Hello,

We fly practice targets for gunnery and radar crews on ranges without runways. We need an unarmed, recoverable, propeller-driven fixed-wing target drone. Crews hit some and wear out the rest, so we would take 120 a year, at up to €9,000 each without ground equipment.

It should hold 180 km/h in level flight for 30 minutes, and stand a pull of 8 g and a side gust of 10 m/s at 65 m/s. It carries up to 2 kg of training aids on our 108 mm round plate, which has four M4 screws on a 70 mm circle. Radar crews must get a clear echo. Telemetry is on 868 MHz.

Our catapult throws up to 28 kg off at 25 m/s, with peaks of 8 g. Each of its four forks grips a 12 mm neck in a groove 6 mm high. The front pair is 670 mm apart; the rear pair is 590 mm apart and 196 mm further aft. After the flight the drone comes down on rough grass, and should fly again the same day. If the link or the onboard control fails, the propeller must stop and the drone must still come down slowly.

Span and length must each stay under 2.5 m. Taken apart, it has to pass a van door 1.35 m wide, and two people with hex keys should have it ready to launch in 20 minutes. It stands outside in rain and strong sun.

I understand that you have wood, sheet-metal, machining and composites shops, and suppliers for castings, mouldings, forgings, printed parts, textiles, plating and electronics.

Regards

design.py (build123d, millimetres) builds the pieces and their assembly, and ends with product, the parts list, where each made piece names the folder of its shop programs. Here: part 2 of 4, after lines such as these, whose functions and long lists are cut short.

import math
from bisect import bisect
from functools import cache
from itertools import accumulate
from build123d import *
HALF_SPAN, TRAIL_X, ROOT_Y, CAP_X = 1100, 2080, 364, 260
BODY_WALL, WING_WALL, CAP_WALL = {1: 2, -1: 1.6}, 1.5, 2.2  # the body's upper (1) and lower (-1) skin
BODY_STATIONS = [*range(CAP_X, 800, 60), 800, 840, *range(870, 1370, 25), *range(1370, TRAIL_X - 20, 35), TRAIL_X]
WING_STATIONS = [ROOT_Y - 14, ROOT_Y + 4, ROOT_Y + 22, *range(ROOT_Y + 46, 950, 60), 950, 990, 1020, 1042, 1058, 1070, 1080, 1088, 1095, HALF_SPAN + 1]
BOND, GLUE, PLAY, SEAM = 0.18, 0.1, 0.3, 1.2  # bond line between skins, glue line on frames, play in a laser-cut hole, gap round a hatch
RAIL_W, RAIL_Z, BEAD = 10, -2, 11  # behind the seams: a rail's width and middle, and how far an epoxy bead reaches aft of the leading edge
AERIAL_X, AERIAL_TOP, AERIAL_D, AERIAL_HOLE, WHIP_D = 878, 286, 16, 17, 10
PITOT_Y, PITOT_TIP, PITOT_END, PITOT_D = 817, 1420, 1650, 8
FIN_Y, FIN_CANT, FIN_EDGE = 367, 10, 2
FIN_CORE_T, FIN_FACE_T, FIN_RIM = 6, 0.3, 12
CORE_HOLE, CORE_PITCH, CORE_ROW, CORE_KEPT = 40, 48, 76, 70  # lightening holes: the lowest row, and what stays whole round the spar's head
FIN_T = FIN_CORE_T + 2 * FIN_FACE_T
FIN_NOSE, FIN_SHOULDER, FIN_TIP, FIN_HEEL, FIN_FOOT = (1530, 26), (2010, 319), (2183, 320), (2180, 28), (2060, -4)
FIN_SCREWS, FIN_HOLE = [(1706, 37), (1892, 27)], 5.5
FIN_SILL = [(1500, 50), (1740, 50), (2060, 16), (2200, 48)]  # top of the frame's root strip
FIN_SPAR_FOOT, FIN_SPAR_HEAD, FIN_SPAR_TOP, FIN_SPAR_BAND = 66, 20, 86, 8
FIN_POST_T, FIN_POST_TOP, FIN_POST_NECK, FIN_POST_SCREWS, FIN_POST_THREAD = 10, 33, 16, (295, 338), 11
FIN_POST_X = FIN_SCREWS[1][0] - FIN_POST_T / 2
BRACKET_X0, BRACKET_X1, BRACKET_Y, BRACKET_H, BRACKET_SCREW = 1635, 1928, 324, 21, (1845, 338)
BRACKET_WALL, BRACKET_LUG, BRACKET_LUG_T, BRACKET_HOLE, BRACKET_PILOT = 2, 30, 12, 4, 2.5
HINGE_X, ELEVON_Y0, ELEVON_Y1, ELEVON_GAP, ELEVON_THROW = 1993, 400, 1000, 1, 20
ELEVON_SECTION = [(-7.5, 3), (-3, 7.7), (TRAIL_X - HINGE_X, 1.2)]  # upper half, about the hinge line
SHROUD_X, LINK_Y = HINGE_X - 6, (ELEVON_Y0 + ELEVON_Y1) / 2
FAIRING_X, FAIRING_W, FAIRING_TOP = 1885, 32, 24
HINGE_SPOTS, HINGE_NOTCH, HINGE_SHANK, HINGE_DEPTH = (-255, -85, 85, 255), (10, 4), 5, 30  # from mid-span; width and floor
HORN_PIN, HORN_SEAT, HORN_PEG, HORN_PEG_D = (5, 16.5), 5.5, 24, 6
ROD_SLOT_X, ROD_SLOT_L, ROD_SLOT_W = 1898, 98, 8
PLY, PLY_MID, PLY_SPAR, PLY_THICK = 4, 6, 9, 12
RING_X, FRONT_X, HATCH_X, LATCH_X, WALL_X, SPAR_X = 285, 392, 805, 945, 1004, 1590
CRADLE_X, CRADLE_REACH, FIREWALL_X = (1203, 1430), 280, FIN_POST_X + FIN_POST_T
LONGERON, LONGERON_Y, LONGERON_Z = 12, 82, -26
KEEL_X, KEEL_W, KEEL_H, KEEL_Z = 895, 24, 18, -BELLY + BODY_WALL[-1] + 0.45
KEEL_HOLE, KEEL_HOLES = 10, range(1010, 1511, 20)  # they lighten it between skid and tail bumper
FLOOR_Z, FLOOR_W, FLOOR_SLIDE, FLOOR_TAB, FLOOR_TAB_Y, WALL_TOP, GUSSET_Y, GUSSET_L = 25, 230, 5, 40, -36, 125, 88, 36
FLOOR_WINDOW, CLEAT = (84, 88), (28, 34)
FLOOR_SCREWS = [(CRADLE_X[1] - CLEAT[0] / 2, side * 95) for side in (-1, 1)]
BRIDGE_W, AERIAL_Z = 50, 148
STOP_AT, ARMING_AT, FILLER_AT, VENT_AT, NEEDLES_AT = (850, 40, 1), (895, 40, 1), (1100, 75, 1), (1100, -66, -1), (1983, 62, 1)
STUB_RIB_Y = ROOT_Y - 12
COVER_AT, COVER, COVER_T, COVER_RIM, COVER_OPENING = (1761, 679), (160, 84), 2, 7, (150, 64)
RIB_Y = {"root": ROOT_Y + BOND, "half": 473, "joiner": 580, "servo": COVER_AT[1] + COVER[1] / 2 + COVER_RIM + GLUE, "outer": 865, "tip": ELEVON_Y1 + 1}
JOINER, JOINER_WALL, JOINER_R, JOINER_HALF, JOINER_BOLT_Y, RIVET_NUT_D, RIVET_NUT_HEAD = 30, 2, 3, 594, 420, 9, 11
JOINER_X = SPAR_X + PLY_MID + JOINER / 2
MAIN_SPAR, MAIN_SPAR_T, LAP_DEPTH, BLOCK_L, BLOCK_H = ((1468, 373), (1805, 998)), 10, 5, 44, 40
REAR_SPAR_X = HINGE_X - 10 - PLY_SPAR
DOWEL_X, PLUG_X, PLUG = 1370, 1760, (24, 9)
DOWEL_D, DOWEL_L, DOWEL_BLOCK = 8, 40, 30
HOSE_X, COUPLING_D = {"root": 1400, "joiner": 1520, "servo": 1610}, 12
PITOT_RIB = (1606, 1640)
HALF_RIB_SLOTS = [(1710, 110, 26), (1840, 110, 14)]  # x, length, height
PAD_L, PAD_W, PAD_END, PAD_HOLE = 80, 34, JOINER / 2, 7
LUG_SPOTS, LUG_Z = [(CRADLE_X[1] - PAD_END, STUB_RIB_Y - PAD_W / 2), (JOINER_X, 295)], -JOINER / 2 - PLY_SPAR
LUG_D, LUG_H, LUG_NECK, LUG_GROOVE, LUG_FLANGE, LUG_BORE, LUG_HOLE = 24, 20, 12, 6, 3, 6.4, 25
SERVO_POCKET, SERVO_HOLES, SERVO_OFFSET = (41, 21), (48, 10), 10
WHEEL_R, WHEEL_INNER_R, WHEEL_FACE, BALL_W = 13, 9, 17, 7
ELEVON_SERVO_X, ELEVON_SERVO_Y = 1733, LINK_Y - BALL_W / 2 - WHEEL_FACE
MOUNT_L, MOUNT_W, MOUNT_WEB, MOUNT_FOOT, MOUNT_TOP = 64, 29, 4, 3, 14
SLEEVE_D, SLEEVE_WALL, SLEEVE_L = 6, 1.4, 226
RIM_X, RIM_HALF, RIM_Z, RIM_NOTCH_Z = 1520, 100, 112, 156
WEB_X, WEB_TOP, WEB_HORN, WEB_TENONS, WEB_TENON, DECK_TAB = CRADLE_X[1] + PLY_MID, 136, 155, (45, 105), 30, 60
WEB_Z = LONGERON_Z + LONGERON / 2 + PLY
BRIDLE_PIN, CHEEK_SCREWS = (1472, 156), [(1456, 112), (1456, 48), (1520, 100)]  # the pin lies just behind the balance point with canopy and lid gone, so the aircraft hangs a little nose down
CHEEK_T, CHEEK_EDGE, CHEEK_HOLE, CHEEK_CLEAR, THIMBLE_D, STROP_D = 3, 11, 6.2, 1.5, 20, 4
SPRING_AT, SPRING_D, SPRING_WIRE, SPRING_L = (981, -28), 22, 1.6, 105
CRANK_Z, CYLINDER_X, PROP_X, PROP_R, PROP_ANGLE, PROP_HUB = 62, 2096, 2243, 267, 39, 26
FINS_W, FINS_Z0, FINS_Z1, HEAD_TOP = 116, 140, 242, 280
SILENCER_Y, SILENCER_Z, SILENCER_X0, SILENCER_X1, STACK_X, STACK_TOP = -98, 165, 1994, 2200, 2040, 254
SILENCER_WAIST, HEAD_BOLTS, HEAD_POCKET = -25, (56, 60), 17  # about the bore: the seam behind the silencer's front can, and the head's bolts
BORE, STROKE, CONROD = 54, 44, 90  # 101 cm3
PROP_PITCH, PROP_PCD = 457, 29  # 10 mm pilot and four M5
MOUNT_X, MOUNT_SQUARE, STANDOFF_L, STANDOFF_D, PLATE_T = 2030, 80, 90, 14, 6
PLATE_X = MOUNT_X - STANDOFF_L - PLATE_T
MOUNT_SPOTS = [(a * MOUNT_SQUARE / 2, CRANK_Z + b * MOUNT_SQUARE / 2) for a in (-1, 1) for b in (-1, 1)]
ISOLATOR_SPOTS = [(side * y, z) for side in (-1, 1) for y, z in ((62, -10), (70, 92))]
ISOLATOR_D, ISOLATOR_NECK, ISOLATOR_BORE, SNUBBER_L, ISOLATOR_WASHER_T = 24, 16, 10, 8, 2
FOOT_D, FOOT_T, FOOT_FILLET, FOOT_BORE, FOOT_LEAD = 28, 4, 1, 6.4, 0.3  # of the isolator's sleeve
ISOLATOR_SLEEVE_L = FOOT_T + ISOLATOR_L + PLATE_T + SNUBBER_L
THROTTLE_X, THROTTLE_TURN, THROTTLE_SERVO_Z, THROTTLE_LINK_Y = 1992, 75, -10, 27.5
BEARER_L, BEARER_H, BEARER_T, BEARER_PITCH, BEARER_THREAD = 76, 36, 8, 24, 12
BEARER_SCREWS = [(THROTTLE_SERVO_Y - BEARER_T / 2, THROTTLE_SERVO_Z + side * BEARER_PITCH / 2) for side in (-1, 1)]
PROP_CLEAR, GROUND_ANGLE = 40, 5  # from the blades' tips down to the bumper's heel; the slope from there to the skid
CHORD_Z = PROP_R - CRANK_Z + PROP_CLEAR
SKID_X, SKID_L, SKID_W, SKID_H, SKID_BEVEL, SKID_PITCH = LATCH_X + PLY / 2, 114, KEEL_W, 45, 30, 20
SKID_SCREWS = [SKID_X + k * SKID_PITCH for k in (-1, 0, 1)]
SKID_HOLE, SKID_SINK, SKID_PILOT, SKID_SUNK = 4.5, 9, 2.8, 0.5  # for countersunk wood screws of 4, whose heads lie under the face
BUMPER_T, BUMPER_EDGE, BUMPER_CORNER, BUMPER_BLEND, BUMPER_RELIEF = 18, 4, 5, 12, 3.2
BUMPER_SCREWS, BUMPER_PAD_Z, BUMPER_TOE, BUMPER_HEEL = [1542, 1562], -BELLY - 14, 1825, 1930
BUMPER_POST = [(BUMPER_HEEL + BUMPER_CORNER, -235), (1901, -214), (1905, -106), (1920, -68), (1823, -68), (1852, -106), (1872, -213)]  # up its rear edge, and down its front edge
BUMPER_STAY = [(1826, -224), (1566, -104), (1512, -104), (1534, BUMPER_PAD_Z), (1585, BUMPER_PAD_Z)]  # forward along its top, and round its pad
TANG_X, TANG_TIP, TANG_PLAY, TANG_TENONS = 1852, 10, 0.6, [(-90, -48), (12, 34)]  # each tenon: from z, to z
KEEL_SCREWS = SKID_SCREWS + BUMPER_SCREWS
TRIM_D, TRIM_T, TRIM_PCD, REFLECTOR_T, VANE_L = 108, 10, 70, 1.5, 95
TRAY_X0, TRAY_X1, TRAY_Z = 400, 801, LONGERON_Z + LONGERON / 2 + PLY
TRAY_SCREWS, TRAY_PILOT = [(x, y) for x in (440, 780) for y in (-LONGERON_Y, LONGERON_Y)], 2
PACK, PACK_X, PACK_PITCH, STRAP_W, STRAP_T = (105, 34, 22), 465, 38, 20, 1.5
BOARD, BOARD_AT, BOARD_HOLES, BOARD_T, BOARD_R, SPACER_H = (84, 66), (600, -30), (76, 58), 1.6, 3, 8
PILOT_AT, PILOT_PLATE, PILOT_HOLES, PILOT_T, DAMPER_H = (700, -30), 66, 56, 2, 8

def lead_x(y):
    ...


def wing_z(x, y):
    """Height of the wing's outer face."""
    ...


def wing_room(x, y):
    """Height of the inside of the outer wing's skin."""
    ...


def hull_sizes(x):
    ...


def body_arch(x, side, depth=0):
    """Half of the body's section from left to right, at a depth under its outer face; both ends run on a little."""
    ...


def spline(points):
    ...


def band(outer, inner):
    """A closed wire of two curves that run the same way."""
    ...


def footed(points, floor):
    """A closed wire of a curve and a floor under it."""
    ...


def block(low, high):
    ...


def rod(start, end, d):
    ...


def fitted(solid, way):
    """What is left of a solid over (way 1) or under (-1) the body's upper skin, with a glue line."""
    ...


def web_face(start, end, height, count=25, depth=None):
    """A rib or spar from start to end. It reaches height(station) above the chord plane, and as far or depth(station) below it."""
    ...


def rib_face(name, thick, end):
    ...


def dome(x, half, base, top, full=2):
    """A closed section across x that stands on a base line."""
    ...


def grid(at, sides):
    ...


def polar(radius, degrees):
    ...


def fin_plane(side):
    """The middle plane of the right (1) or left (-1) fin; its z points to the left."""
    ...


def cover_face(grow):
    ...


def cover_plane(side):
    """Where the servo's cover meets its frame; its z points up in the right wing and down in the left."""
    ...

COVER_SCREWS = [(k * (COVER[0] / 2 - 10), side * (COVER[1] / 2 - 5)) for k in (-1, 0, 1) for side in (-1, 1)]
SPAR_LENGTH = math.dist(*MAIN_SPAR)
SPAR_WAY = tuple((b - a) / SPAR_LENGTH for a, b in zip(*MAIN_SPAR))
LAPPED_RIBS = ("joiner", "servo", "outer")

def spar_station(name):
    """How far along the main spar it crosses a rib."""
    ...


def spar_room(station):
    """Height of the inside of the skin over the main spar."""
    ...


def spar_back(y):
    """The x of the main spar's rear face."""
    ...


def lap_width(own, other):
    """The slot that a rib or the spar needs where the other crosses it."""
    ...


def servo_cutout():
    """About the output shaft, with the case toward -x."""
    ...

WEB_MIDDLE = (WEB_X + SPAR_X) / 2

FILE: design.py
def make_bridle_web():
    """It leads the opening shock into the rear cradle, the spar frame and, by the deck, the longerons."""
    horn = RIM_X + PLY_THICK
    with BuildPart() as part:
        with BuildSketch():
            Polygon((WEB_X, WEB_Z), (SPAR_X, WEB_Z), (SPAR_X, WEB_TOP - 10), (horn + 14, WEB_HORN), (horn, WEB_HORN), (horn, WEB_TOP), (WEB_X, WEB_TOP), align=None)
            with Locations([(WEB_MIDDLE, z) for z in WEB_TENONS]):
                Rectangle(SPAR_X - WEB_X + 2 * PLY_MID, WEB_TENON)
            with Locations((WEB_MIDDLE, WEB_Z)):
                Rectangle(DECK_TAB, 2 * PLY)
            with Locations((1532, 36)):
                Circle(30, mode=Mode.SUBTRACT)
            with Locations(CHEEK_SCREWS):
                Circle(CHEEK_HOLE / 2, mode=Mode.SUBTRACT)
        extrude(amount=PLY_THICK)
    return part.part


def make_bridle_deck():
    with BuildPart() as part:
        with BuildSketch():
            Rectangle(SPAR_X - WEB_X, 2 * LONGERON_Y + LONGERON)
            Rectangle(DECK_TAB + 2 * GLUE, PLY_THICK + 2 * GLUE, mode=Mode.SUBTRACT)
            with GridLocations(72, LONGERON_Y, 2, 2):
                Circle(22, mode=Mode.SUBTRACT)
        extrude(amount=PLY)
    return part.part


def make_bridle_cheek():
    """One is bonded and bolted to each face of the web; the strop's thimble lies between them."""
    with BuildPart() as part:
        with BuildSketch():
            Polygon(BRIDLE_PIN, *CHEEK_SCREWS, align=None)
            offset(amount=CHEEK_EDGE)
            with Locations(BRIDLE_PIN, *CHEEK_SCREWS):
                Circle(CHEEK_HOLE / 2, mode=Mode.SUBTRACT)
        extrude(amount=CHEEK_T)
    return part.part


def make_bay_floor():
    """A tab and two screws hold it. It slides aft off its tab, and lifts past the latch and out of the bay, which opens the way to the tank."""
    front, half, end = LATCH_X + PLY, FLOOR_W / 2, CRADLE_X[1] - FLOOR_SLIDE
    with BuildPart() as part:
        with BuildSketch():
            Polygon((front, -70), (front + 36, -half), (end, -half), (end, half), (front + 36, half), (WALL_X - GUSSET_L, 94), (WALL_X - GUSSET_L, GUSSET_Y - 6),
                    (WALL_X - 4, GUSSET_Y - 6), (WALL_X - 4, -10), (front, -10), align=None)
            with Locations((front, FLOOR_TAB_Y)):
                Rectangle(2 * PLY, FLOOR_TAB)
            with Locations((CRADLE_X[0] + PLY_MID / 2, 0)), GridLocations(96, 100, 4, 2):
                RectangleRounded(*FLOOR_WINDOW, 22, mode=Mode.SUBTRACT)
            with Locations(FLOOR_SCREWS):
                Circle(2.25, mode=Mode.SUBTRACT)
        extrude(amount=PLY)
    return part.part


def make_floor_cleat():
    with BuildPart() as part:
        with BuildSketch():
            Rectangle(*CLEAT)
            Circle(2.5, mode=Mode.SUBTRACT)
        extrude(amount=PLY_SPAR)
    return part.part


def make_bay_gusset():
    """It stays the bay's wall against the parachute's weight."""
    with BuildPart() as part:
        with BuildSketch():
            Polygon((0, 0), (GUSSET_L, 0), (GUSSET_L, 6), (6, 80), (0, 80), align=None)
        extrude(amount=PLY)
    return part.part


def make_bridge_plate():
    with BuildPart() as part:
        with BuildSketch():
            with Locations(((LATCH_X + HATCH_X + PLY) / 2 - AERIAL_X, 0)):
                Rectangle(LATCH_X - HATCH_X - PLY, BRIDGE_W)
            Circle(3.25, mode=Mode.SUBTRACT)
        extrude(amount=PLY)
    return part.part


LONGERON_L = FIREWALL_X + PLY_SPAR - FRONT_X


def make_longeron():
    with BuildPart() as part:
        Box(LONGERON_L, LONGERON, LONGERON, align=(Align.MIN, Align.CENTER, Align.CENTER))
        with Locations([(x - FRONT_X, 0, LONGERON / 2) for x, y in TRAY_SCREWS if y > 0]):
            Hole(TRAY_PILOT / 2)
    return part.part


def make_keel():
    with BuildPart() as part:
        Box(SPAR_X - KEEL_X, KEEL_W, KEEL_H, align=(Align.MIN, Align.CENTER, Align.MIN))
        with Locations([(x - KEEL_X, 0, KEEL_H) for x in KEEL_SCREWS]):
            Hole(SKID_PILOT / 2)
        with Locations(Plane.XZ), Locations([(x - KEEL_X, KEEL_H / 2) for x in KEEL_HOLES]):
            Hole(KEEL_HOLE / 2)
    return part.part


def make_skid():
    """It stands under the latch frame; the middle of its top is the origin."""
    top, sole = SKID_L / 2, SKID_L / 2 - SKID_H * math.tan(math.radians(SKID_BEVEL))
    with BuildPart() as part:
        with BuildSketch(Plane.XZ):
            Polygon((-top, 0), (-sole, -SKID_H), (sole, -SKID_H), (top, 0), align=None)
        extrude(amount=SKID_W / 2, both=True)
        with Locations([Location((x - SKID_X, 0, -SKID_H), (180, 0, 0)) for x in SKID_SCREWS]):
            CounterSinkHole(SKID_HOLE / 2, SKID_SINK / 2, counter_sink_angle=90)
    return part.part


def sole_z(x):
    """Height of the bumper's sole, which lies flat on the ground and runs into the rounded heel."""
    slope = math.radians(GROUND_ANGLE)
    return BUMPER_CORNER * (1 - 1 / math.cos(slope)) + (BUMPER_HEEL - x) * math.tan(slope) - CHORD_Z


def bumper_blank():
    """The bumper's post, foot and stay, before they are cut to the belly."""
    with BuildSketch() as sketch:
        Polygon(*((x, sole_z(x)) for x in (BUMPER_TOE, BUMPER_HEEL + BUMPER_CORNER)), *BUMPER_POST, *BUMPER_STAY, align=None)
        waist = [sketch.vertices().sort_by_distance(BUMPER_POST[k])[0] for k in (1, -1)]
        fillet(sketch.vertices() - waist, BUMPER_CORNER)
        fillet([sketch.vertices().sort_by_distance(corner)[0] for corner in waist], BUMPER_BLEND)
    return sketch.face()


def bumper_root():
    """What the belly takes from the bumper."""
    line = [(x, -hull_sizes(x)[2] - GLUE * (x > SPAR_X)) for x in (CRADLE_X[1], SPAR_X, TANG_X - 40, FIREWALL_X + 40)]
    return Face(Wire.make_polygon([*line, (line[-1][0], 0), (line[0][0], 0)]))


def bumper_tang():
    """What stands inside the body: it lies against the firewall, with a tenon in a notch and one in a mortise."""
    (foot, notch), (low, top), back = *TANG_TENONS, FIREWALL_X + PLY_SPAR
    with BuildSketch() as sketch:
        Polygon((TANG_X, foot), (back, foot), (back, notch), (FIREWALL_X, notch), (FIREWALL_X, low), (back, low), (back, top), (FIREWALL_X - TANG_TIP, top), align=None)
        with Locations((FIREWALL_X, notch + BUMPER_RELIEF), (FIREWALL_X, low - BUMPER_RELIEF)):
            Circle(BUMPER_RELIEF, mode=Mode.SUBTRACT)
    return sketch.face()


def bumper_outline():
    with BuildSketch() as sketch:
        add(bumper_blank())
        add(bumper_root(), mode=Mode.SUBTRACT)
        add(bumper_tang())
        fillet([sketch.vertices().sort_by_distance((x, -hull_sizes(x)[2]))[0] for x in (TANG_X, FIREWALL_X + PLY_SPAR)], BUMPER_RELIEF)
    return sketch.face()


def make_tail_bumper():
    """It keeps the propeller off the ground. Its post is bonded into firewall and shell with filled epoxy, and its stay is bonded and screwed under the keel's end."""
    with BuildPart() as part:
        extrude(bumper_blank(), amount=BUMPER_T / 2, both=True)
        fillet(part.edges().filter_by(Plane.XY), BUMPER_EDGE)
        extrude(bumper_tang(), amount=BUMPER_T / 2, both=True)
        extrude(bumper_outline(), amount=BUMPER_T, both=True, mode=Mode.INTERSECT)
        with Locations([Location((x, BUMPER_PAD_Z, 0), (90, 0, 0)) for x in BUMPER_SCREWS]):
            CounterSinkHole(SKID_HOLE / 2, SKID_SINK / 2, counter_sink_angle=90)
    return part.part


def make_launch_lug():
    """A spool for the catapult's fork; its seat lies on z = 0."""
    with BuildPart() as part:
        Cylinder(LUG_D / 2, LUG_H, align=(Align.CENTER, Align.CENTER, Align.MAX))
        chamfer(part.edges().sort_by(Axis.Z)[0], 0.5)
        add(tube(LUG_D, LUG_NECK, LUG_FLANGE - LUG_H, LUG_FLANGE + LUG_GROOVE - LUG_H), mode=Mode.SUBTRACT)
        Hole(LUG_BORE / 2)
    return part.part


def make_lug_pad():
    """A launch lug's seat. The front ones are bonded to stub rib and rear cradle, the rear ones to joiner and spar frame."""
    with BuildPart() as part:
        with BuildSketch():
            with Locations((-PAD_END, 0)):
                Rectangle(PAD_L, PAD_W, align=(Align.MIN, Align.CENTER))
            Circle(PAD_HOLE / 2, mode=Mode.SUBTRACT)
        extrude(amount=PLY_SPAR)
    return part.part


# Wing structure

def joiner_hole():
    with BuildSketch() as sketch:
        with Locations((JOINER_X, 0)):
            Rectangle(JOINER + PLAY, JOINER + PLAY)
    return sketch.sketch


def stub_room(x, y, side):
    """Height of the inside of the inner wing's upper (1) or lower (-1) skin."""
    return wing_z(x, y) - BODY_WALL[side] * math.hypot(1, wing_z(x + 0.5, y) - wing_z(x - 0.5, y))


def root_holes(dowel):
    with BuildSketch() as sketch:
        add(joiner_hole())
        with Locations((DOWEL_X, 0)):
            Circle(dowel / 2)
        with Locations((HOSE_X["root"], 0)):
            Circle(COUPLING_D / 2 + GLUE)
        with Locations((PLUG_X, 0)):
            Rectangle(PLUG[0] + PLAY, PLUG[1] + PLAY)
        with Locations((1545, 0)):
            SlotOverall(60, 28)
    return sketch.sketch


def make_stub_rib():
    """It closes the inner wing, and carries the fin's bracket."""
    y = STUB_RIB_Y + PLY_MID
    with BuildPart() as part:
        with BuildSketch():
            add(web_face(lead_x(y) + 40, TRAIL_X - 50, lambda x: stub_room(x, y, 1), depth=lambda x: stub_room(x, y, -1)))
            add(root_holes(DOWEL_D + PLAY), mode=Mode.SUBTRACT)
            with Locations((FIN_SCREWS[0][0], 0)):
                Circle(2.25, mode=Mode.SUBTRACT)
            for x, length, high in ((1477, 60, 28), (1660, 48, 26), (1806, 50, 20)):
                with Locations((x, 0)):
                    SlotOverall(length, high, mode=Mode.SUBTRACT)
        extrude(amount=PLY_MID)
    return part.part


STUB_SPAR_W, STUB_SPAR_L = 22, 2 * (STUB_RIB_Y - BRACKET_SCREW[1])
STUB_SPAR_SECTION = [(x, side * (stub_room(BRACKET_SCREW[0] + x, STUB_RIB_Y, side) - GLUE)) for side in (-1, 1) for x in (side * STUB_SPAR_W / 2, -side * STUB_SPAR_W / 2)]


def make_stub_spar():
    """It is bevelled to both skins, and takes the screw in the fin bracket's foot."""
    with BuildPart() as part:
        with BuildSketch(Plane.XZ):
            Polygon(*STUB_SPAR_SECTION, align=None)
        extrude(amount=STUB_SPAR_L / 2, both=True)
        Hole(BRACKET_PILOT / 2)
    return part.part


def make_root_rib():
    with BuildPart() as part:
        with BuildSketch():
            add(rib_face("root", PLY_MID, TRAIL_X - 45))
            add(root_holes(DOWEL_D + 2 * GLUE), mode=Mode.SUBTRACT)
            with Locations((1690, 0), (1830, 0)):
                SlotOverall(90, 22, mode=Mode.SUBTRACT)
        extrude(amount=PLY_MID)
    return part.part


def make_dowel_block():
    """It is bonded behind the root rib, and deepens the seat of the dowel that takes the wing's twist."""
    with BuildPart() as part:
        with BuildSketch():
            Rectangle(DOWEL_BLOCK, DOWEL_BLOCK)
            Circle(DOWEL_D / 2 + GLUE, mode=Mode.SUBTRACT)
        extrude(amount=PLY_THICK)
    return part.part


def lapped_rib(name):
    """A rib that drops over the main spar into a shallow notch, so that the spar keeps its tension side whole."""
    with BuildSketch() as sketch:
        add(rib_face(name, PLY, REAR_SPAR_X))
        with Locations((MAIN_SPAR[0][0] + spar_station(name) * SPAR_WAY[0], spar_room(spar_station(name)) - LAP_DEPTH)):
            Rectangle(lap_width(PLY, MAIN_SPAR_T), 60, align=(Align.CENTER, Align.MAX), mode=Mode.SUBTRACT)
        if name in HOSE_X:
            with Locations((HOSE_X[name], 0)):
                Circle(7, mode=Mode.SUBTRACT)
        with Locations((1840, 0)):
            SlotOverall(110, 12, mode=Mode.SUBTRACT)
    return sketch.sketch


def make_joiner_rib():
    with BuildPart() as part:
        with BuildSketch():
            add(lapped_rib("joiner"))
            add(joiner_hole(), mode=Mode.SUBTRACT)
            with Locations((1705, 0)):
                SlotOverall(90, 22, mode=Mode.SUBTRACT)
        extrude(amount=PLY)
    return part.part


def make_servo_rib():
    """It carries the frame of the servo's cover."""
    with BuildPart() as part:
        extrude(lapped_rib("servo"), amount=PLY, dir=(0, 0, 1))
    return part.part


def make_outer_rib():
    with BuildPart() as part:
        extrude(lapped_rib("outer"), amount=PLY, dir=(0, 0, 1))
    return part.part


def servo_mount(side):
    """It is bonded to the cover, so that the servo comes down with the cover until its screws are in the open."""
    seat, middle = cover_plane(1), ELEVON_SERVO_X - SERVO_OFFSET
    with BuildPart() as part:
        add(block((middle - MOUNT_L / 2, ELEVON_SERVO_Y - MOUNT_W, -30), (middle + MOUNT_L / 2, ELEVON_SERVO_Y, 0)))
        split(bisect_by=seat.offset(MOUNT_FOOT), keep=Keep.BOTTOM)
        with BuildSketch(Plane.XZ.offset(-ELEVON_SERVO_Y)):
            with Locations((middle, MOUNT_TOP)):
                RectangleRounded(MOUNT_L, 50, 4, align=(Align.CENTER, Align.MAX))
            with Locations((ELEVON_SERVO_X, 0)):
                add(servo_cutout(), mode=Mode.SUBTRACT)
        extrude(amount=MOUNT_WEB)
        split(bisect_by=seat)
        if side < 0:
            mirror(about=Plane.XZ, mode=Mode.REPLACE)
    return part.part


def make_right_servo_mount():
    return servo_mount(1)


def make_left_servo_mount():
    return servo_mount(-1)


def make_pushrod_sleeve():
    """It keeps the threaded rod from buckling under the stalled servo's 390 N."""
    return tube(SLEEVE_D, SLEEVE_D - 2 * SLEEVE_WALL, -SLEEVE_L / 2, SLEEVE_L / 2)


def make_tip_rib():
    with BuildPart() as part:
        extrude(rib_face("tip", PLY, TRAIL_X - 40), amount=PLY, dir=(0, 0, 1))
    return part.part


def make_pitot_rib():
    with BuildPart() as part:
        extrude(web_face(*PITOT_RIB, lambda x: wing_room(x, PITOT_Y + PLY_THICK / 2), 7), amount=PLY_THICK, dir=(0, 0, 1))
        add(rod((PITOT_RIB[0], 0, PLY_THICK / 2), (PITOT_RIB[1], 0, PLY_THICK / 2), PITOT_D + 0.1), mode=Mode.SUBTRACT)
    return part.part


def make_main_spar():
    with BuildPart() as part:
        with BuildSketch():
            add(web_face(0, SPAR_LENGTH, spar_room, 9))
            with Locations([(spar_station(name), spar_room(spar_station(name)) - LAP_DEPTH) for name in LAPPED_RIBS]):
                Rectangle(lap_width(MAIN_SPAR_T, PLY), 20, align=(Align.CENTER, Align.MIN), mode=Mode.SUBTRACT)
        extrude(amount=MAIN_SPAR_T)
    return part.part


SOCKET_Y, SOCKET_W = RIB_Y["root"] + PLY_MID, JOINER + PLAY
SOCKET_X, SOCKET_L = JOINER_X - SOCKET_W / 2 - PLY, RIB_Y["joiner"] - SOCKET_Y
BLOCK_OUTLINE = [(0, 0), *((spar_back(y) - SOCKET_X, y - RIB_Y["joiner"] + BLOCK_L) for y in (RIB_Y["joiner"] - BLOCK_L, RIB_Y["joiner"])), (0, BLOCK_L)]


def make_spar_block():
    """A wedge that ties the main spar to the joiner's socket; a second ties its root to the root rib."""
    with BuildPart() as part:
        with BuildSketch():
            Polygon(*BLOCK_OUTLINE[::-1], align=None)
        extrude(amount=BLOCK_H / 2, both=True)
    return part.part


def make_rear_spar():
    with BuildPart() as part:
        with BuildSketch():
            add(web_face(RIB_Y["root"] + PLY_MID, RIB_Y["tip"], lambda y: wing_room(REAR_SPAR_X + PLY_SPAR, y), 9))
            with Locations([(LINK_Y + y, 0) for y in HINGE_SPOTS]):
                Circle(HINGE_SHANK / 2, mode=Mode.SUBTRACT)
        extrude(amount=PLY_SPAR)
    return part.part


def make_socket_floor():
    """Floor and roof of the box round the joiner. The wing's bolt draws the floor against it."""
    with BuildPart() as part:
        with BuildSketch():
            with Locations((0, SOCKET_Y - JOINER_BOLT_Y)):
                Rectangle(SOCKET_W, SOCKET_L, align=(Align.CENTER, Align.MIN))
            Circle(3.25, mode=Mode.SUBTRACT)
        extrude(amount=PLY)
    return part.part


def make_socket_web():
    """It reaches both skins."""
    with BuildPart() as part:
        room = lambda y: min(wing_room(x, y) for x in (SOCKET_X, SOCKET_X + SOCKET_W + 2 * PLY))
        extrude(web_face(SOCKET_Y, RIB_Y["joiner"], room, 7), amount=PLY, dir=(0, 0, 1))
    return part.part


def make_half_rib():
    """It stays the skins between the joiner's socket and the rear spar; the servo's lead passes its front slot."""
    with BuildPart() as part:
        with BuildSketch():
            add(web_face(SOCKET_X + SOCKET_W + 2 * PLY, REAR_SPAR_X, lambda x: wing_room(x, RIB_Y["half"] + PLY)))
            for x, length, high in HALF_RIB_SLOTS:
                with Locations((x, 0)):
                    SlotOverall(length, high, mode=Mode.SUBTRACT)
        extrude(amount=PLY, dir=(0, 0, 1))
    return part.part


RIVET_NUT_Y = [side * y for y in (JOINER_BOLT_Y, LUG_SPOTS[1][1]) for side in (-1, 1)]


def make_joiner():
    """Square tube 30 x 30 x 2, with countersunk holes for the M6 rivet nuts of the wings' bolts and the rear launch lugs."""
    with BuildPart() as part:
        with BuildSketch(Plane.XZ):
            RectangleRounded(JOINER, JOINER, JOINER_R)
            RectangleRounded(JOINER - 2 * JOINER_WALL, JOINER - 2 * JOINER_WALL, JOINER_R - JOINER_WALL, mode=Mode.SUBTRACT)
        extrude(amount=JOINER_HALF, both=True)
        with Locations([Location((0, y, -JOINER / 2), (180, 0, 0)) for y in RIVET_NUT_Y]):
            CounterSinkHole(RIVET_NUT_D / 2, RIVET_NUT_HEAD / 2, JOINER / 2, 90)
    return part.part


def make_cover_frame():
    """It is pressed to the skin's slight curve as it is bonded, and the cover follows it; both are drawn flat"""
    with BuildPart() as part:
        with BuildSketch():
            add(cover_face(COVER_RIM))
            RectangleRounded(*COVER_OPENING, 3, mode=Mode.SUBTRACT)
            with Locations(COVER_SCREWS):
                Circle(2, mode=Mode.SUBTRACT)
        extrude(amount=PLY)
    return part.part

def make_servo_cover():
    with BuildPart() as part:
        with BuildSketch():
            add(cover_face(0))
            with Locations(COVER_SCREWS):
                Circle(1.7, mode=Mode.SUBTRACT)
        extrude(amount=COVER_T)
    return part.part


def wing_bead(side):
    """Filled epoxy, laid in the outer wing's leading edge as the skins are closed in their tools."""
    def nose(y):
        stations = [(lead_x(y) + 2.2 + (BEAD - 2.2) * (k / 4) ** 2, k) for k in range(-4, 5)]
        points = [(x, side * y, k and math.copysign(wing_room(x - GLUE, y) - GLUE, k)) for x, k in stations]
        return Wire([spline(points), Edge.make_line(points[-1], points[0])])

    with BuildPart() as part:
        add(Solid.make_loft([nose(y) for y in WING_STATIONS if ROOT_Y < y < HALF_SPAN - 70]))
        if side > 0:
            add(rod((PITOT_TIP, PITOT_Y, 0), (PITOT_END, PITOT_Y, 0), PITOT_D + 0.2), mode=Mode.SUBTRACT)
    return part.part


def root_bead(side):
    """The same in the inner wing's leading edge."""
    def nose(x):
        upper, lower = (body_arch(x, half, BODY_WALL[half] + (4 if x < WALL_X else 1.3) * GLUE)[-5:-1] for half in (1, -1))
        points = [(x, side * y, z) for y, z in [*upper[:-1], (min(upper[-1][0], lower[-1][0]), 0), *((y, -z) for y, z in lower[-2::-1])]]
        back = [(x, y - side * 2, z) for _, y, z in (points[-1], points[0])]
        return Wire([spline(points), *Wire.make_polygon([points[-1], *back, points[0]], close=False).edges()])

    with BuildPart() as part:
        add(Solid.make_loft([nose(x) for x in BODY_STATIONS if LATCH_X < x < lead_x(ROOT_Y - 5)]))
    return part.part


# Elevons, fins and pitot tube

ELEVON_L = ELEVON_Y1 - ELEVON_Y0 - 2 * ELEVON_GAP


def elevon_z(x):
    (x0, z0), (x1, z1) = ELEVON_SECTION[1:]
    return z0 + (z1 - z0) * (x - x0) / (x1 - x0)


def make_elevon():
    """About the middle of its hinge line."""
    with BuildPart() as part:
        with BuildSketch(Plane.XZ):
            Polygon(*((x, -z) for x, z in ELEVON_SECTION), *ELEVON_SECTION[::-1], align=None)
        extrude(amount=ELEVON_L / 2, both=True)
        wide, floor = HINGE_NOTCH
        for y in HINGE_SPOTS:
            add(block((-10, y - wide / 2, -10), (floor, y + wide / 2, 10)), mode=Mode.SUBTRACT)
            add(rod((0, y, 0), (HINGE_DEPTH, y, 0), HINGE_SHANK), mode=Mode.SUBTRACT)
        add(rod((HORN_PEG, 0, -10), (HORN_PEG, 0, 10), HORN_PEG_D), mode=Mode.SUBTRACT)
    return part.part


def make_horn():
    """The blister on the elevon, forked for the ball link."""
    rows = [(0.5, 15, 22), (14, 15.5, 21.5), (28, 13.5, 18), (40, 9.5, 12.5), (50, 4, 6)]  # x, half width, top
    with BuildPart() as part:
        add(Solid.make_loft([dome(x, half, 2, top, 2.4) for x, half, top in rows]))
        split(bisect_by=Plane((0, 0, elevon_z(0)), z_dir=(elevon_z(0) - elevon_z(1), 0, 1)))
        add(rod((HORN_PEG, 0, -4), (HORN_PEG, 0, 10), HORN_PEG_D - PLAY))
        add(block((0, -BALL_W / 2 - 0.1, 9.5), (HORN_PIN[0] + 6, BALL_W / 2 + 0.1, 30)), mode=Mode.SUBTRACT)
        with Locations(Plane((HORN_PIN[0], 20, HORN_PIN[1]), z_dir=(0, 1, 0))):
            CounterBoreHole(1.6, 3, 20 - HORN_SEAT)
        with BuildSketch(Plane.XZ.offset(HORN_SEAT)), Locations(HORN_PIN):
            RegularPolygon(2.85, 6, major_radius=False)
        extrude(amount=20, mode=Mode.SUBTRACT)
    return part.part


def make_fairing():
    """A half cone over the pushrod, about its centre plane."""
    end = SHROUD_X - 1
    skin = lambda x: wing_room(x, LINK_Y) + WING_WALL + GLUE
    cone = lambda x, wall: dome(x, 3 + (FAIRING_W / 2 - 3) * (x - FAIRING_X) / (end - FAIRING_X) - wall, skin(x) - 1, skin(FAIRING_X) + 1.5 + (FAIRING_TOP - skin(FAIRING_X) - 1.5) * (x - FAIRING_X) / (end - FAIRING_X) - wall, 2.4)
    with BuildPart() as part:
        add(Solid.make_loft([cone(x, 0) for x in (FAIRING_X, end)]))
        add(Solid.make_loft([cone(x, 1.6) for x in (ROD_SLOT_X, end + 1)]), mode=Mode.SUBTRACT)
        under = Face(footed([(x, -30, skin(x)) for x in range(FAIRING_X - 10, end + 20, 20)], 0))
        extrude(under, amount=60, dir=(0, 1, 0), mode=Mode.SUBTRACT)
    return part.part


def fin_blank():
    """The fin's outline before its root is cut to the wing."""
    with BuildSketch() as sketch:
        rise = (FIN_SHOULDER[1] - FIN_NOSE[1]) / (FIN_SHOULDER[0] - FIN_NOSE[0])
        Polygon((FIN_NOSE[0] - (FIN_NOSE[1] - FIN_FOOT[1]) / rise, FIN_FOOT[1]), FIN_FOOT, FIN_HEEL, FIN_TIP, FIN_SHOULDER, align=None)
        for corner, radius in ((FIN_SHOULDER, 90), (FIN_HEEL, 30), (FIN_TIP, 4)):
            fillet(sketch.vertices().sort_by_distance(corner)[0], radius)
    return sketch.sketch


def fin_root():
    """What the wing takes from the fin."""
    line = [(x, wing_z(x, ROOT_Y - 8) / math.cos(math.radians(FIN_CANT)) + 1) for x in range(FIN_NOSE[0] - 70, TRAIL_X + 40, 40)]
    return Face(band(line, [(x, -30) for x, _ in line]))


def fin_spar_face(grow=0):
    """The fin's spar about the rear screw, before its root is cut to the wing."""
    x, foot, head = FIN_SCREWS[1][0], FIN_SPAR_FOOT / 2 + grow, FIN_SPAR_HEAD / 2 + grow
    with BuildSketch() as sketch:
        Polygon((x - foot, 2), (x + foot, 2), (x + head, FIN_SPAR_TOP + grow), (x - head, FIN_SPAR_TOP + grow), align=None)
        fillet(sketch.vertices(), 4 + grow)
    return sketch.face()


def fin_window():
    """What the core fills."""
    with BuildSketch() as sketch:
        add(fin_blank())
        offset(amount=-FIN_RIM)
        Polygon(*FIN_SILL[::-1], (FIN_SILL[0][0], -30), (FIN_SILL[-1][0], -30), align=None, mode=Mode.SUBTRACT)
        add(fin_spar_face(FIN_SPAR_BAND), mode=Mode.SUBTRACT)
        offset(amount=-5)
        offset(amount=5)
    return sketch.face()


def make_fin():
    """The fin's frame."""
    with BuildPart() as part:
        extrude(fin_blank(), amount=FIN_CORE_T / 2, both=True)
        fillet(part.edges().filter_by(Plane.XY).filter_by(lambda e: e.center().Y > FIN_FOOT[1] + 1), FIN_EDGE)
        for face in (fin_root(), fin_window(), fin_spar_face(GLUE)):
            extrude(face, amount=FIN_T, both=True, mode=Mode.SUBTRACT)
        with Locations((*FIN_SCREWS[0], FIN_T / 2)):
            Hole(FIN_HOLE / 2)
    return part.part


def make_fin_core():
    """Rigid closed-cell foam, lightened where the faces carry little"""
    window, (step, rise) = fin_window(), polar(CORE_PITCH, 60)
    spots = [(FIN_NOSE[0] + k * CORE_PITCH + row * step, CORE_ROW + row * rise) for row in range(6) for k in range(14)]
    with BuildPart() as part:
        with BuildSketch():
            add(window)
            with Locations([p for p in spots if window.is_inside(p) and window.outer_wire().distance_to(p) > CORE_PITCH / 2 and math.dist(p, (FIN_SCREWS[1][0], FIN_SPAR_TOP)) > CORE_KEPT]):
                Circle(CORE_HOLE / 2, mode=Mode.SUBTRACT)
        extrude(amount=FIN_CORE_T, dir=(0, 0, 1))
    return part.part


def make_fin_face():
    """It ends where the frame's edge begins to round, and the step is filled before painting."""
    with BuildPart() as part:
        with BuildSketch():
            add(fin_blank())
            offset(amount=-FIN_EDGE)
            add(fin_root(), mode=Mode.SUBTRACT)
            with Locations(FIN_SCREWS):
                Circle(FIN_HOLE / 2, mode=Mode.SUBTRACT)
        extrude(amount=FIN_FACE_T, dir=(0, 0, 1))
    return part.part


def make_fin_spar():
    """It gathers the faces' bending moment, and the rear screw clamps it to the post"""
    with BuildPart() as part:
        with BuildSketch():
            add(fin_spar_face())
            add(fin_root(), mode=Mode.SUBTRACT)
            with Locations(FIN_SCREWS[1]):
                Circle(FIN_HOLE / 2, mode=Mode.SUBTRACT)
        extrude(amount=FIN_CORE_T, dir=(0, 0, 1))
    return part.part


def fin_side(z):
    """The y of the right fin's inboard face at a height."""
    return FIN_Y - z * math.tan(math.radians(FIN_CANT)) - FIN_T / 2 / math.cos(math.radians(FIN_CANT))


FIN_POST_SEAT = Vector(*tuple(fin_plane(1).from_local_coords((*FIN_SCREWS[1], FIN_T / 2)))[1:], FIN_POST_T / 2)
FIN_POST_WAY = Vector(*polar(1, 180 + FIN_CANT))


def fin_post_blank():
    """In (y, z), before its edge is tapped."""
    foot, chin = math.floor(stub_room(FIREWALL_X, STUB_RIB_Y, -1)) - 1, wing_z(FIN_POST_X, STUB_RIB_Y) + 0.5
    out, neck, toe = STUB_RIB_Y - 1, STUB_RIB_Y - FIN_POST_NECK, FIN_POST_SCREWS[0] - 8
    with BuildPart() as part:
        with BuildSketch() as sketch:
            Polygon((toe, -8), (out, -foot), (out, chin), (fin_side(chin), chin), (fin_side(FIN_POST_TOP), FIN_POST_TOP), (neck, FIN_POST_TOP), (neck, foot), (toe, 8), align=None)
            fillet(sketch.vertices().sort_by_distance((neck, foot))[0], 1)
            with Locations([(y, 0) for y in FIN_POST_SCREWS]):
                Circle(2.5, mode=Mode.SUBTRACT)  # M5
        extrude(amount=FIN_POST_T)
    return part.part


def make_fin_post():
    """It is screwed to the firewall's arm and rises inside the bracket, where it takes the fin's rear screw"""
    with BuildPart() as part:
        add(fin_post_blank())
        for d, depth in ((5, FIN_POST_THREAD), (4.2, FIN_POST_THREAD + 3)):  # M5
            add(rod(FIN_POST_SEAT - FIN_POST_WAY, FIN_POST_SEAT + FIN_POST_WAY * depth, d), mode=Mode.SUBTRACT)
    return part.part


BRACKET_SEAT = wing_z(*BRACKET_SCREW) + 13


def fin_bracket(side):
    """A hollow strip beside the fin's root. It covers the post, and its lug reaches through the skin to the stub rib."""
    top, (x, v) = lambda at: wing_z(at, FIN_Y) + BRACKET_H, FIN_SCREWS[0]

    def strip(wall):
        with BuildPart() as solid:
            with BuildSketch(Plane.XZ.offset(-FIN_Y)):
                Polygon((BRACKET_X0 - 20, top(BRACKET_X0) - 30), (BRACKET_X1 + 8, top(BRACKET_X1) - 30), (BRACKET_X1 - 18, top(BRACKET_X1 - 18)), (BRACKET_X0 + 48, top(BRACKET_X0 + 48)), align=None)
                if wall:
                    offset(amount=-wall)
            extrude(amount=FIN_Y - BRACKET_Y + 10)
            split(bisect_by=fin_plane(1).offset(FIN_T / 2 + wall))
            split(bisect_by=Plane((BRACKET_X0, BRACKET_Y, top(BRACKET_X0) - BRACKET_H), z_dir=(-0.02, 1, -0.55)).offset(wall))
        return solid.part

    solid_parts = [block((x - BRACKET_LUG / 2 - 3, BRACKET_Y + 12, 0), (x + BRACKET_LUG / 2 + 3, FIN_Y, 60)), rod((*BRACKET_SCREW, 0), (*BRACKET_SCREW, 60), 14)]
    with BuildPart() as part:
        add(fitted(strip(0), 1))
        add(strip(BRACKET_WALL) - solid_parts, mode=Mode.SUBTRACT)
        add(block((FIN_POST_X - PLAY, STUB_RIB_Y - FIN_POST_NECK - PLAY, 0), (FIREWALL_X + PLAY, FIN_Y, FIN_POST_TOP + PLAY)), mode=Mode.SUBTRACT)
        with BuildSketch(Plane.XY.offset(-7)):
            with Locations((x, STUB_RIB_Y - BRACKET_LUG_T / 2)):
                SlotOverall(BRACKET_LUG, BRACKET_LUG_T)
        extrude(amount=wing_z(x, FIN_Y) + 11)
        add(rod((x, STUB_RIB_Y, 0), (x, STUB_RIB_Y - 10, 0), 5), mode=Mode.SUBTRACT)
        add(rod(*(fin_plane(1).from_local_coords((x, v, z)) for z in (0, FIN_T / 2 + 12)), 6), mode=Mode.SUBTRACT)
        add(rod((*BRACKET_SCREW, 0), (*BRACKET_SCREW, 60), 3.8), mode=Mode.SUBTRACT)
        add(rod((*BRACKET_SCREW, BRACKET_SEAT), (*BRACKET_SCREW, 60), 10), mode=Mode.SUBTRACT)
        if side < 0:
            mirror(about=Plane.XZ, mode=Mode.REPLACE)
    return part.part


def make_right_fin_bracket():
    return fin_bracket(1)


def make_left_fin_bracket():
    return fin_bracket(-1)


PITOT_L, PITOT_BORE, PITOT_MOUTH, PITOT_NIPPLE = PITOT_END - PITOT_TIP, 3, (4, 5), (4.5, 8)


def make_pitot_tube():
    """Its mouth is at z = 0."""
    with BuildPart() as part:
        with BuildSketch(Plane.XZ):
            r, (lip, taper), (d, length) = PITOT_D / 2, PITOT_MOUTH, PITOT_NIPPLE
            Polygon((PITOT_BORE / 2, 0), (lip / 2, 0), (r, taper), (r, PITOT_L - length), (d / 2, PITOT_L - length), (d / 2, PITOT_L), (PITOT_BORE / 2, PITOT_L), align=None)
        revolve(axis=Axis.Z)
    return part.part


# Engine mount

def make_engine_plate():
    with BuildPart() as part:
        with BuildSketch() as sketch:
            half = [(77, -28), (77, 5), (52, 20), (52, 68), (85, 77), (85, 107), (36, 113)]
            Polygon(*half, *((-y, z) for y, z in half[::-1]), align=None)
            fillet(sketch.vertices(), 12)
            with Locations((0, CRANK_Z)):
                Circle(34, mode=Mode.SUBTRACT)
            with Locations(MOUNT_SPOTS):
                Circle(3.3, mode=Mode.SUBTRACT)
            with Locations(ISOLATOR_SPOTS):
                Circle(ISOLATOR_NECK / 2, mode=Mode.SUBTRACT)
            with Locations((-22, -6), (28, -6)):
                Circle(14, mode=Mode.SUBTRACT)
            with Locations(BEARER_SCREWS):
                Circle(2.25, mode=Mode.SUBTRACT)
        extrude(amount=PLATE_T)
    return part.part


def make_isolator_sleeve():
    """Its foot stands on the firewall, and its length sets the rubber's squeeze. Its screw is tightened to 3.5 N m."""
    with BuildPart() as part:
        Cylinder(FOOT_D / 2, FOOT_T, align=(Align.CENTER, Align.CENTER, Align.MIN))
        Cylinder(ISOLATOR_BORE / 2, ISOLATOR_SLEEVE_L, align=(Align.CENTER, Align.CENTER, Align.MIN))
        fillet(part.edges().filter_by(GeomType.CIRCLE).group_by(Axis.Z)[1].sort_by(SortBy.RADIUS)[0], FOOT_FILLET)
        chamfer(part.edges().sort_by(Axis.Z)[-1], FOOT_LEAD)
        Hole(FOOT_BORE / 2)
    return part.part


STANDOFF_THREAD, STANDOFF_DRILL = 16, 21


def make_standoff():
    with BuildPart() as part:
        Cylinder(STANDOFF_D / 2, STANDOFF_L, align=(Align.CENTER, Align.CENTER, Align.MIN))
        chamfer(part.edges().filter_by(GeomType.CIRCLE), 0.5)
        for end in (Location(), Location((0, 0, STANDOFF_L), (180, 0, 0))):
            with Locations(end):
                Cylinder(3, STANDOFF_THREAD, align=(Align.CENTER, Align.CENTER, Align.MIN), mode=Mode.SUBTRACT)  # M6
                Cylinder(2.5, STANDOFF_DRILL, align=(Align.CENTER, Align.CENTER, Align.MIN), mode=Mode.SUBTRACT)
    return part.part


BEARER_SERVO = THROTTLE_X - PLATE_X - PLATE_T


def bearer_blank():
    """Before its edge is tapped; that edge lies on x = 0."""
    with BuildPart() as part:
        with BuildSketch() as sketch:
            Rectangle(BEARER_L, BEARER_H, align=(Align.MIN, Align.CENTER))
            fillet(sketch.vertices().group_by(Axis.X)[-1], 8)
            with Locations((BEARER_SERVO - SERVO_OFFSET, 0)):
                Rectangle(*SERVO_POCKET, mode=Mode.SUBTRACT)
                with GridLocations(*SERVO_HOLES, 2, 2):
                    Circle(1.5, mode=Mode.SUBTRACT)  # M3
        extrude(amount=BEARER_T)
    return part.part


def make_servo_bearer():
    """It holds the throttle's servo on the engine plate, stiffly enough to ring far above the engine's 133 Hz."""
    with BuildPart() as part:
        add(bearer_blank())
        for side in (-1, 1):
            for d, depth in ((4, BEARER_THREAD), (3.3, BEARER_THREAD + 3)):  # M4
                add(rod(*((x, side * BEARER_PITCH / 2, BEARER_T / 2) for x in (0, depth)), d), mode=Mode.SUBTRACT)
    return part.part


WASHER_D, WASHER_T, WASHER_BORE, WASHER_HOLE = 44, 4, 10.1, 5.5


def make_propeller_washer():
    with BuildPart() as part:
        Cylinder(WASHER_D / 2, WASHER_T, align=(Align.CENTER, Align.CENTER, Align.MIN))
        chamfer(part.edges().sort_by(Axis.Z)[-1], 1)
        Hole(WASHER_BORE / 2)
        with PolarLocations(PROP_PCD / 2, 4, 45):
            Hole(WASHER_HOLE / 2)
    return part.part


# Nose and equipment

def trim_disc(thick, slots):
    with BuildPart() as part:
        with BuildSketch():
            Circle(TRIM_D / 2)
            with PolarLocations(TRIM_PCD / 2, 4, 45):
                Circle(2.25, mode=Mode.SUBTRACT)
            if slots:
                with PolarLocations(TRIM_PCD / 2, 4):
                    Rectangle(16 + PLAY, REFLECTOR_T + PLAY, mode=Mode.SUBTRACT)
        extrude(amount=thick)
    return part.part


def make_trim_weight():
    return trim_disc(TRIM_T, False)


def make_reflector_base():
    return trim_disc(REFLECTOR_T, True)


def vane(slot_from):
    """Two crossed vanes on the base make four corner reflectors for the radar crews."""
    with BuildPart() as part:
        with BuildSketch():
            Polygon((-TRIM_D / 2, 0), (TRIM_D / 2, 0), (TRIM_D / 2, 45), (12, VANE_L), (-12, VANE_L), (-TRIM_D / 2, 45), align=None)
            with Locations([(s * TRIM_PCD / 2, 0) for s in (-1, 1)]):
                Rectangle(16, 2 * REFLECTOR_T)
            with Locations((0, slot_from)):
                Rectangle(REFLECTOR_T + PLAY, VANE_L, mode=Mode.SUBTRACT)
        extrude(amount=REFLECTOR_T)
    return part.part


def make_inner_vane():
    return vane(VANE_L)


def make_outer_vane():
    return vane(0)


BOARD_SPOTS, DAMPER_SPOTS = grid(BOARD_AT, BOARD_HOLES), grid(PILOT_AT, (PILOT_HOLES, PILOT_HOLES))


def make_tray():
    with BuildPart() as part:
        with BuildSketch():
            with Locations(((TRAY_X0 + TRAY_X1) / 2, 0)):
                RectangleRounded(TRAY_X1 - TRAY_X0, 2 * LONGERON_Y + LONGERON + 4, 8)
            with Locations(TRAY_SCREWS, BOARD_SPOTS, DAMPER_SPOTS):
                Circle(1.6, mode=Mode.SUBTRACT)
            with Locations((PACK_X, 0)), GridLocations(1, PACK_PITCH, 1, 4):
                Rectangle(STRAP_W + 2, PACK_PITCH - PACK[1], mode=Mode.SUBTRACT)
            with Locations(BOARD_AT, PILOT_AT):
                RectangleRounded(40, 36, 10, mode=Mode.SUBTRACT)
        extrude(amount=PLY)
    return part.part


def drilled_plate(size, holes, thick):
    with BuildPart() as part:
        with BuildSketch():
            RectangleRounded(*size, BOARD_R)
            with GridLocations(*holes, 2, 2):
                Circle(1.6, mode=Mode.SUBTRACT)
        extrude(amount=thick)
    return part.part


def make_damped_plate():
    return drilled_plate((PILOT_PLATE, PILOT_PLATE), (PILOT_HOLES, PILOT_HOLES), PILOT_T)


def make_power_board():
    return drilled_plate(BOARD, BOARD_HOLES, BOARD_T)


def make_lid_spring():
    return tube(SPRING_D, SPRING_D - 2 * SPRING_WIRE, 0, SPRING_L)


# Bought: engine and propeller

def turned(*profile):
    """A round piece about z, from (radius, z) corners."""
    with BuildPart() as part:
        with BuildSketch(Plane.XZ):
            Polygon(*profile, align=None)
        revolve(axis=Axis.Z)
    return part.part


def tube(outer, inner, z0, z1):
    return turned((inner / 2, z0), (outer / 2, z0), (outer / 2, z1), (inner / 2, z1))


def on_crank(x0, x1, d, y=0, z=0):
    """A cylinder along the crankshaft, whose own origin lies under the bore."""
    return rod((x0, y, z), (x1, y, z), d)


DECK, HUB_FACE = 50, PROP_X - PROP_HUB / 2 - CYLINDER_X
MAIN_BEARINGS, NOSE_BEARING, SHAFT_D = (-34, 22), 84, 17  # 6203, 6203 and 6003
MOUNT_FACE, FLANGE_T = MOUNT_X - CYLINDER_X, 8
CARB_X = THROTTLE_X - CYLINDER_X


def make_crankcase():
    with BuildPart() as part:
        with BuildSketch(Plane.YZ.offset(MOUNT_FACE)):
            RectangleRounded(MOUNT_SQUARE + 16, MOUNT_SQUARE + 16, 8)
            with GridLocations(MOUNT_SQUARE, MOUNT_SQUARE, 2, 2):
                Circle(3.3, mode=Mode.SUBTRACT)
        extrude(amount=FLANGE_T)
        with BuildSketch():
            Polygon((MOUNT_FACE + FLANGE_T, 0), (107, 0), (107, 22), (48, 28), (36, 40), (MOUNT_FACE + FLANGE_T, 40), align=None)
        revolve(axis=Axis.X)
        add([rod((0, 0, 0), (0, 0, DECK), 64), block((-36, -33, DECK - 7), (36, 33, DECK))])
        add(block((92, -7, -31), (106, 7, -20)))  # Hall sensor
        # Crank chamber, inlet and bearing seats
        add([on_crank(-20, 20, 70), rod((0, 0, 0), (0, 0, DECK), 56), on_crank(MOUNT_FACE + 4, -40, 68), on_crank(MOUNT_FACE, 107, 26), on_crank(-41, -19, 12, z=-27)], mode=Mode.SUBTRACT)
        add([*(on_crank(x, x + 12, 40) for x in MAIN_BEARINGS), on_crank(NOSE_BEARING, NOSE_BEARING + 10, 35), on_crank(98, 105, 30)], mode=Mode.SUBTRACT)
    return part.part


def make_crankshaft():
    """With its webs, crank pin and propeller hub"""
    with BuildPart() as part:
        add([on_crank(MAIN_BEARINGS[0], -19, SHAFT_D), on_crank(19, HUB_FACE, SHAFT_D), on_crank(-19, -8, 66), on_crank(8, 19, 66), on_crank(-8, 8, 16, z=STROKE / 2)])
        add([on_crank(109, HUB_FACE, 48), on_crank(HUB_FACE, HUB_FACE + PROP_HUB + WASHER_T, 9.95)])
        for k in range(4):
            add(on_crank(HUB_FACE - 16, HUB_FACE, 5, *polar(PROP_PCD / 2, PROP_ANGLE + 45 + 90 * k)), mode=Mode.SUBTRACT)
    return part.part


def make_connecting_rod():
    """About its big end"""
    with BuildPart() as part:
        with BuildSketch(Plane.YZ):
            Polygon((-7, 0), (7, 0), (5, CONROD), (-5, CONROD), align=None)
        extrude(amount=3, both=True)
        add([on_crank(-7.9, 7.9, 24), on_crank(-7, 7, 19, z=CONROD)])
        add([on_crank(-8, 8, 16.06), on_crank(-8, 8, 12.06, z=CONROD)], mode=Mode.SUBTRACT)
    return part.part


def make_piston():
    """About its pin"""
    r = BORE / 2 - 0.05
    with BuildPart() as part:
        add(turned((0, 20), (23, 20), (24, -22), (r, -22), (r, 19), (r - 1, 19), (r - 1, 20.5), (r, 20.5), (r, 25), (0, 26)))
        add([on_crank(-24, -7.1, 19), on_crank(7.1, 24, 19), on_crank(-8, 8, 12)])
    return part.part


PORT_Z, PLUG_WAY = 100, Vector(1, 1, 0.6).normalized()
PLUG_SEAT = Vector(0, 0, 150)


def make_cylinder():
    low, high, fins = FINS_Z0 - CRANK_Z, FINS_Z1 - CRANK_Z, 12
    with BuildPart() as part:
        add([block((-36, -33, DECK), (36, 33, DECK + 7)), rod((0, 0, DECK), (0, 0, high - 1), 65)])
        for k in range(fins):
            with BuildSketch(Plane.XY.offset(low + k * (high - low - 2.5) / (fins - 1))):
                RectangleRounded(FINS_W, FINS_W, 10)
            extrude(amount=2.5)
        for y in range(-42, 43, 12):
            with BuildSketch(Plane.XZ.offset(y)), Locations((0, high)):
                Ellipse(54 - y * y / 150, HEAD_TOP - FINS_Z1 - y * y / 110)
                Rectangle(FINS_W, 100, align=(Align.CENTER, Align.MIN), mode=Mode.INTERSECT)
            extrude(amount=1.5, both=True)
        for x, y in grid((0, 0), HEAD_BOLTS):
            add(rod((x, y, high), (x, y, HEAD_TOP - CRANK_Z), HEAD_POCKET), mode=Mode.SUBTRACT)
            add(cap_screw(6, 2).translate((x, y, high)))
        add(rod((0, 0, PORT_Z), (0, -FINS_W / 2, PORT_Z), 32))
        add(rod(PLUG_SEAT + PLUG_WAY * 38, PLUG_SEAT + PLUG_WAY * 120, 24), mode=Mode.SUBTRACT)
        # Bore, chamber, exhaust port and plug thread M10 x 1
        add([rod((0, 0, DECK), (0, 0, STROKE / 2 + CONROD + 27), BORE), rod((0, 0, DECK), (0, 0, PLUG_SEAT.Z + 4), 28), rod((0, 0, PORT_Z), (0, -FINS_W / 2, PORT_Z), 22)], mode=Mode.SUBTRACT)
        add(rod(PLUG_SEAT, PLUG_SEAT + PLUG_WAY * 40, 10), mode=Mode.SUBTRACT)
    return part.part


def make_spark_plug():
    """With its shielded cap."""
    return turned((0, 12), (5, 12), (5, 38), (8, 38), (8, 46), (9.5, 46), (9.5, 100), (6, 104), (0, 104))


def make_silencer():
    """About the engine's origin."""
    x0, x1, stack, z = SILENCER_X0 - CYLINDER_X, SILENCER_X1 - CYLINDER_X, STACK_X - CYLINDER_X, SILENCER_Z - CRANK_Z

    def can(wall):
        with BuildPart() as solid:
            with BuildSketch(Plane((0, SILENCER_Y, z), x_dir=(1, 0, 0), z_dir=(0, 0, 1))) as sketch:
                waist = [(SILENCER_WAIST + 8, 34 - wall), (SILENCER_WAIST, 31.5 - wall), (SILENCER_WAIST - 4, 34 - wall)]
                Polygon((x0 + wall, 0), (x1 - wall, 0), (x1 - wall, 39 - wall), (35, 39 - wall), *waist, (x0 + wall, 34 - wall), align=None)
                fillet(sketch.vertices().sort_by_distance((x1, 39))[0], 26 - wall)
                fillet(sketch.vertices().sort_by_distance((x0, 34))[0], 4 - wall)
            revolve(axis=Axis((0, SILENCER_Y, z), (1, 0, 0)))
            add(rod((stack, SILENCER_Y, z), (stack, SILENCER_Y, STACK_TOP - CRANK_Z + wall), 48 - 4 * wall))
            add(rod((0, -FINS_W / 2 + wall, PORT_Z), (0, SILENCER_Y, PORT_Z), 32 - 5 * wall))
            add(Solid.make_loft([Wire.make_circle(r - wall, Plane((x, SILENCER_Y + 4, z - drop), z_dir=(1, 0, 0))) for x, drop, r in ((5 + wall, 34, 12), (14, 36, 22), (35, 34, 28), (62, 22, 28), (84 - wall, 10, 22))]))
        return solid.part

    with BuildPart() as part:
        add(can(0))
        add(can(2), mode=Mode.SUBTRACT)
    return part.part


def make_carburettor():
    """With its reed block, fuel nipple and two mixture needles, which face a hole in the right flank"""
    with BuildPart() as part:
        add([block((CARB_X - 14, -20, -21), (CARB_X + 18, 20, 21)), block((CARB_X + 18, -24, -24), (MOUNT_FACE, 24, 24)), on_crank(CARB_X - 34, CARB_X - 14, 32)])
        add(rod((CARB_X, -20, -6), (CARB_X, -28, -6), 4.5))
        add([rod((NEEDLES_AT[0] - CYLINDER_X, 20, z), (NEEDLES_AT[0] - CYLINDER_X, 32, z), 5) for z in (-5, 5)])
        add(rod((CARB_X, 0, -6), (CARB_X, -28, -6), 3), mode=Mode.SUBTRACT)
        add([on_crank(CARB_X - 34, MOUNT_FACE, 22), rod((CARB_X, -17, 0), (CARB_X, 20, 0), 5.06)], mode=Mode.SUBTRACT)
    return part.part


THROTTLE_PIN = polar(WHEEL_R, -THROTTLE_TURN / 2)


def make_throttle():
    """Spindle, butterfly and lever, at idle"""
    face = THROTTLE_LINK_Y - BALL_W / 2
    with BuildPart() as part:
        add([rod((0, -16.9, 0), (0, face, 0), 5), Solid.make_cylinder(10.8, 1, Plane((-0.5, 0, 0), z_dir=(1, 0, 0))).rotate(Axis.Y, -8)])
        with BuildSketch(Plane.XZ.offset(-face)):
            SlotCenterPoint((THROTTLE_PIN[0] / 2, THROTTLE_PIN[1] / 2), THROTTLE_PIN, 8)
            with Locations(THROTTLE_PIN):
                Circle(1.5, mode=Mode.SUBTRACT)
        extrude(amount=3.9)
    return part.part


BLADE_ROWS = [(12, 32, 20), (45, 38, 15), (85, 48, 10), (135, 52, 7), (185, 42, 5), (230, 25, 3), (PROP_R, 6, 1.6)]  # radius, chord, thickness


def blade_section(side, radius, chord, thick):
    u, v = polar(1, min(math.degrees(math.atan2(PROP_PITCH, 2 * math.pi * radius)), 15 + radius / 3))
    back = [(chord / 2 * c, 0.3 + (thick / 2 - 0.3) * s * (1 - 0.35 * c)) for c, s in (polar(1, 22.5 * k) for k in range(9))]
    return band(*([(side * radius, side * (a * u - way * b * v), a * v + way * b * u) for a, b in back] for way in (1, -1)))


def make_propeller():
    """About z, with its blades along x."""
    with BuildPart() as part:
        Cylinder(25, PROP_HUB)
        for side in (-1, 1):
            add(Solid.make_loft([blade_section(side, *row) for row in BLADE_ROWS]))
        Hole(5)
        with PolarLocations(PROP_PCD / 2, 4, 45):
            Hole(2.6)
    return part.part


# Bought: servos and links

def spline_face(radius):
    """25 teeth."""
    return Face(Wire.make_polygon([polar(radius - 0.3 * (k % 2), 7.2 * k) for k in range(50)]))


def make_servo_case():
    """About its output, with the underside of its flange on z = 0."""
    with BuildPart() as part:
        with BuildSketch(Plane.XY.offset(-27)), Locations((-SERVO_OFFSET, 0)):
            RectangleRounded(40, 20, 1.5)
        extrude(amount=38)
        with BuildSketch(), Locations((-SERVO_OFFSET, 0)):
            RectangleRounded(55, 19, 1.5)
            with GridLocations(*SERVO_HOLES, 2, 2):
                Circle(1.6, mode=Mode.SUBTRACT)
        extrude(amount=2.5)
        add([rod((0, 0, 1), (0, 0, 11), 6.06), rod((0, 0, 1), (0, 0, 4), 14.2)], mode=Mode.SUBTRACT)
    return part.part


def make_servo_output():
    with BuildPart() as part:
        add(turned((0, 1.05), (7, 1.05), (7, 3.95), (3, 3.95), (3, 11.5), (0, 11.5)))
        extrude(spline_face(2.95).translate((0, 0, 11.5)), amount=3.5, dir=(0, 0, 1))
        add(rod((0, 0, 7), (0, 0, 15), 3), mode=Mode.SUBTRACT)
    return part.part


WHEEL_HOLES = [polar((WHEEL_R, WHEEL_INNER_R)[k % 2], 90 * k) for k in range(4)]
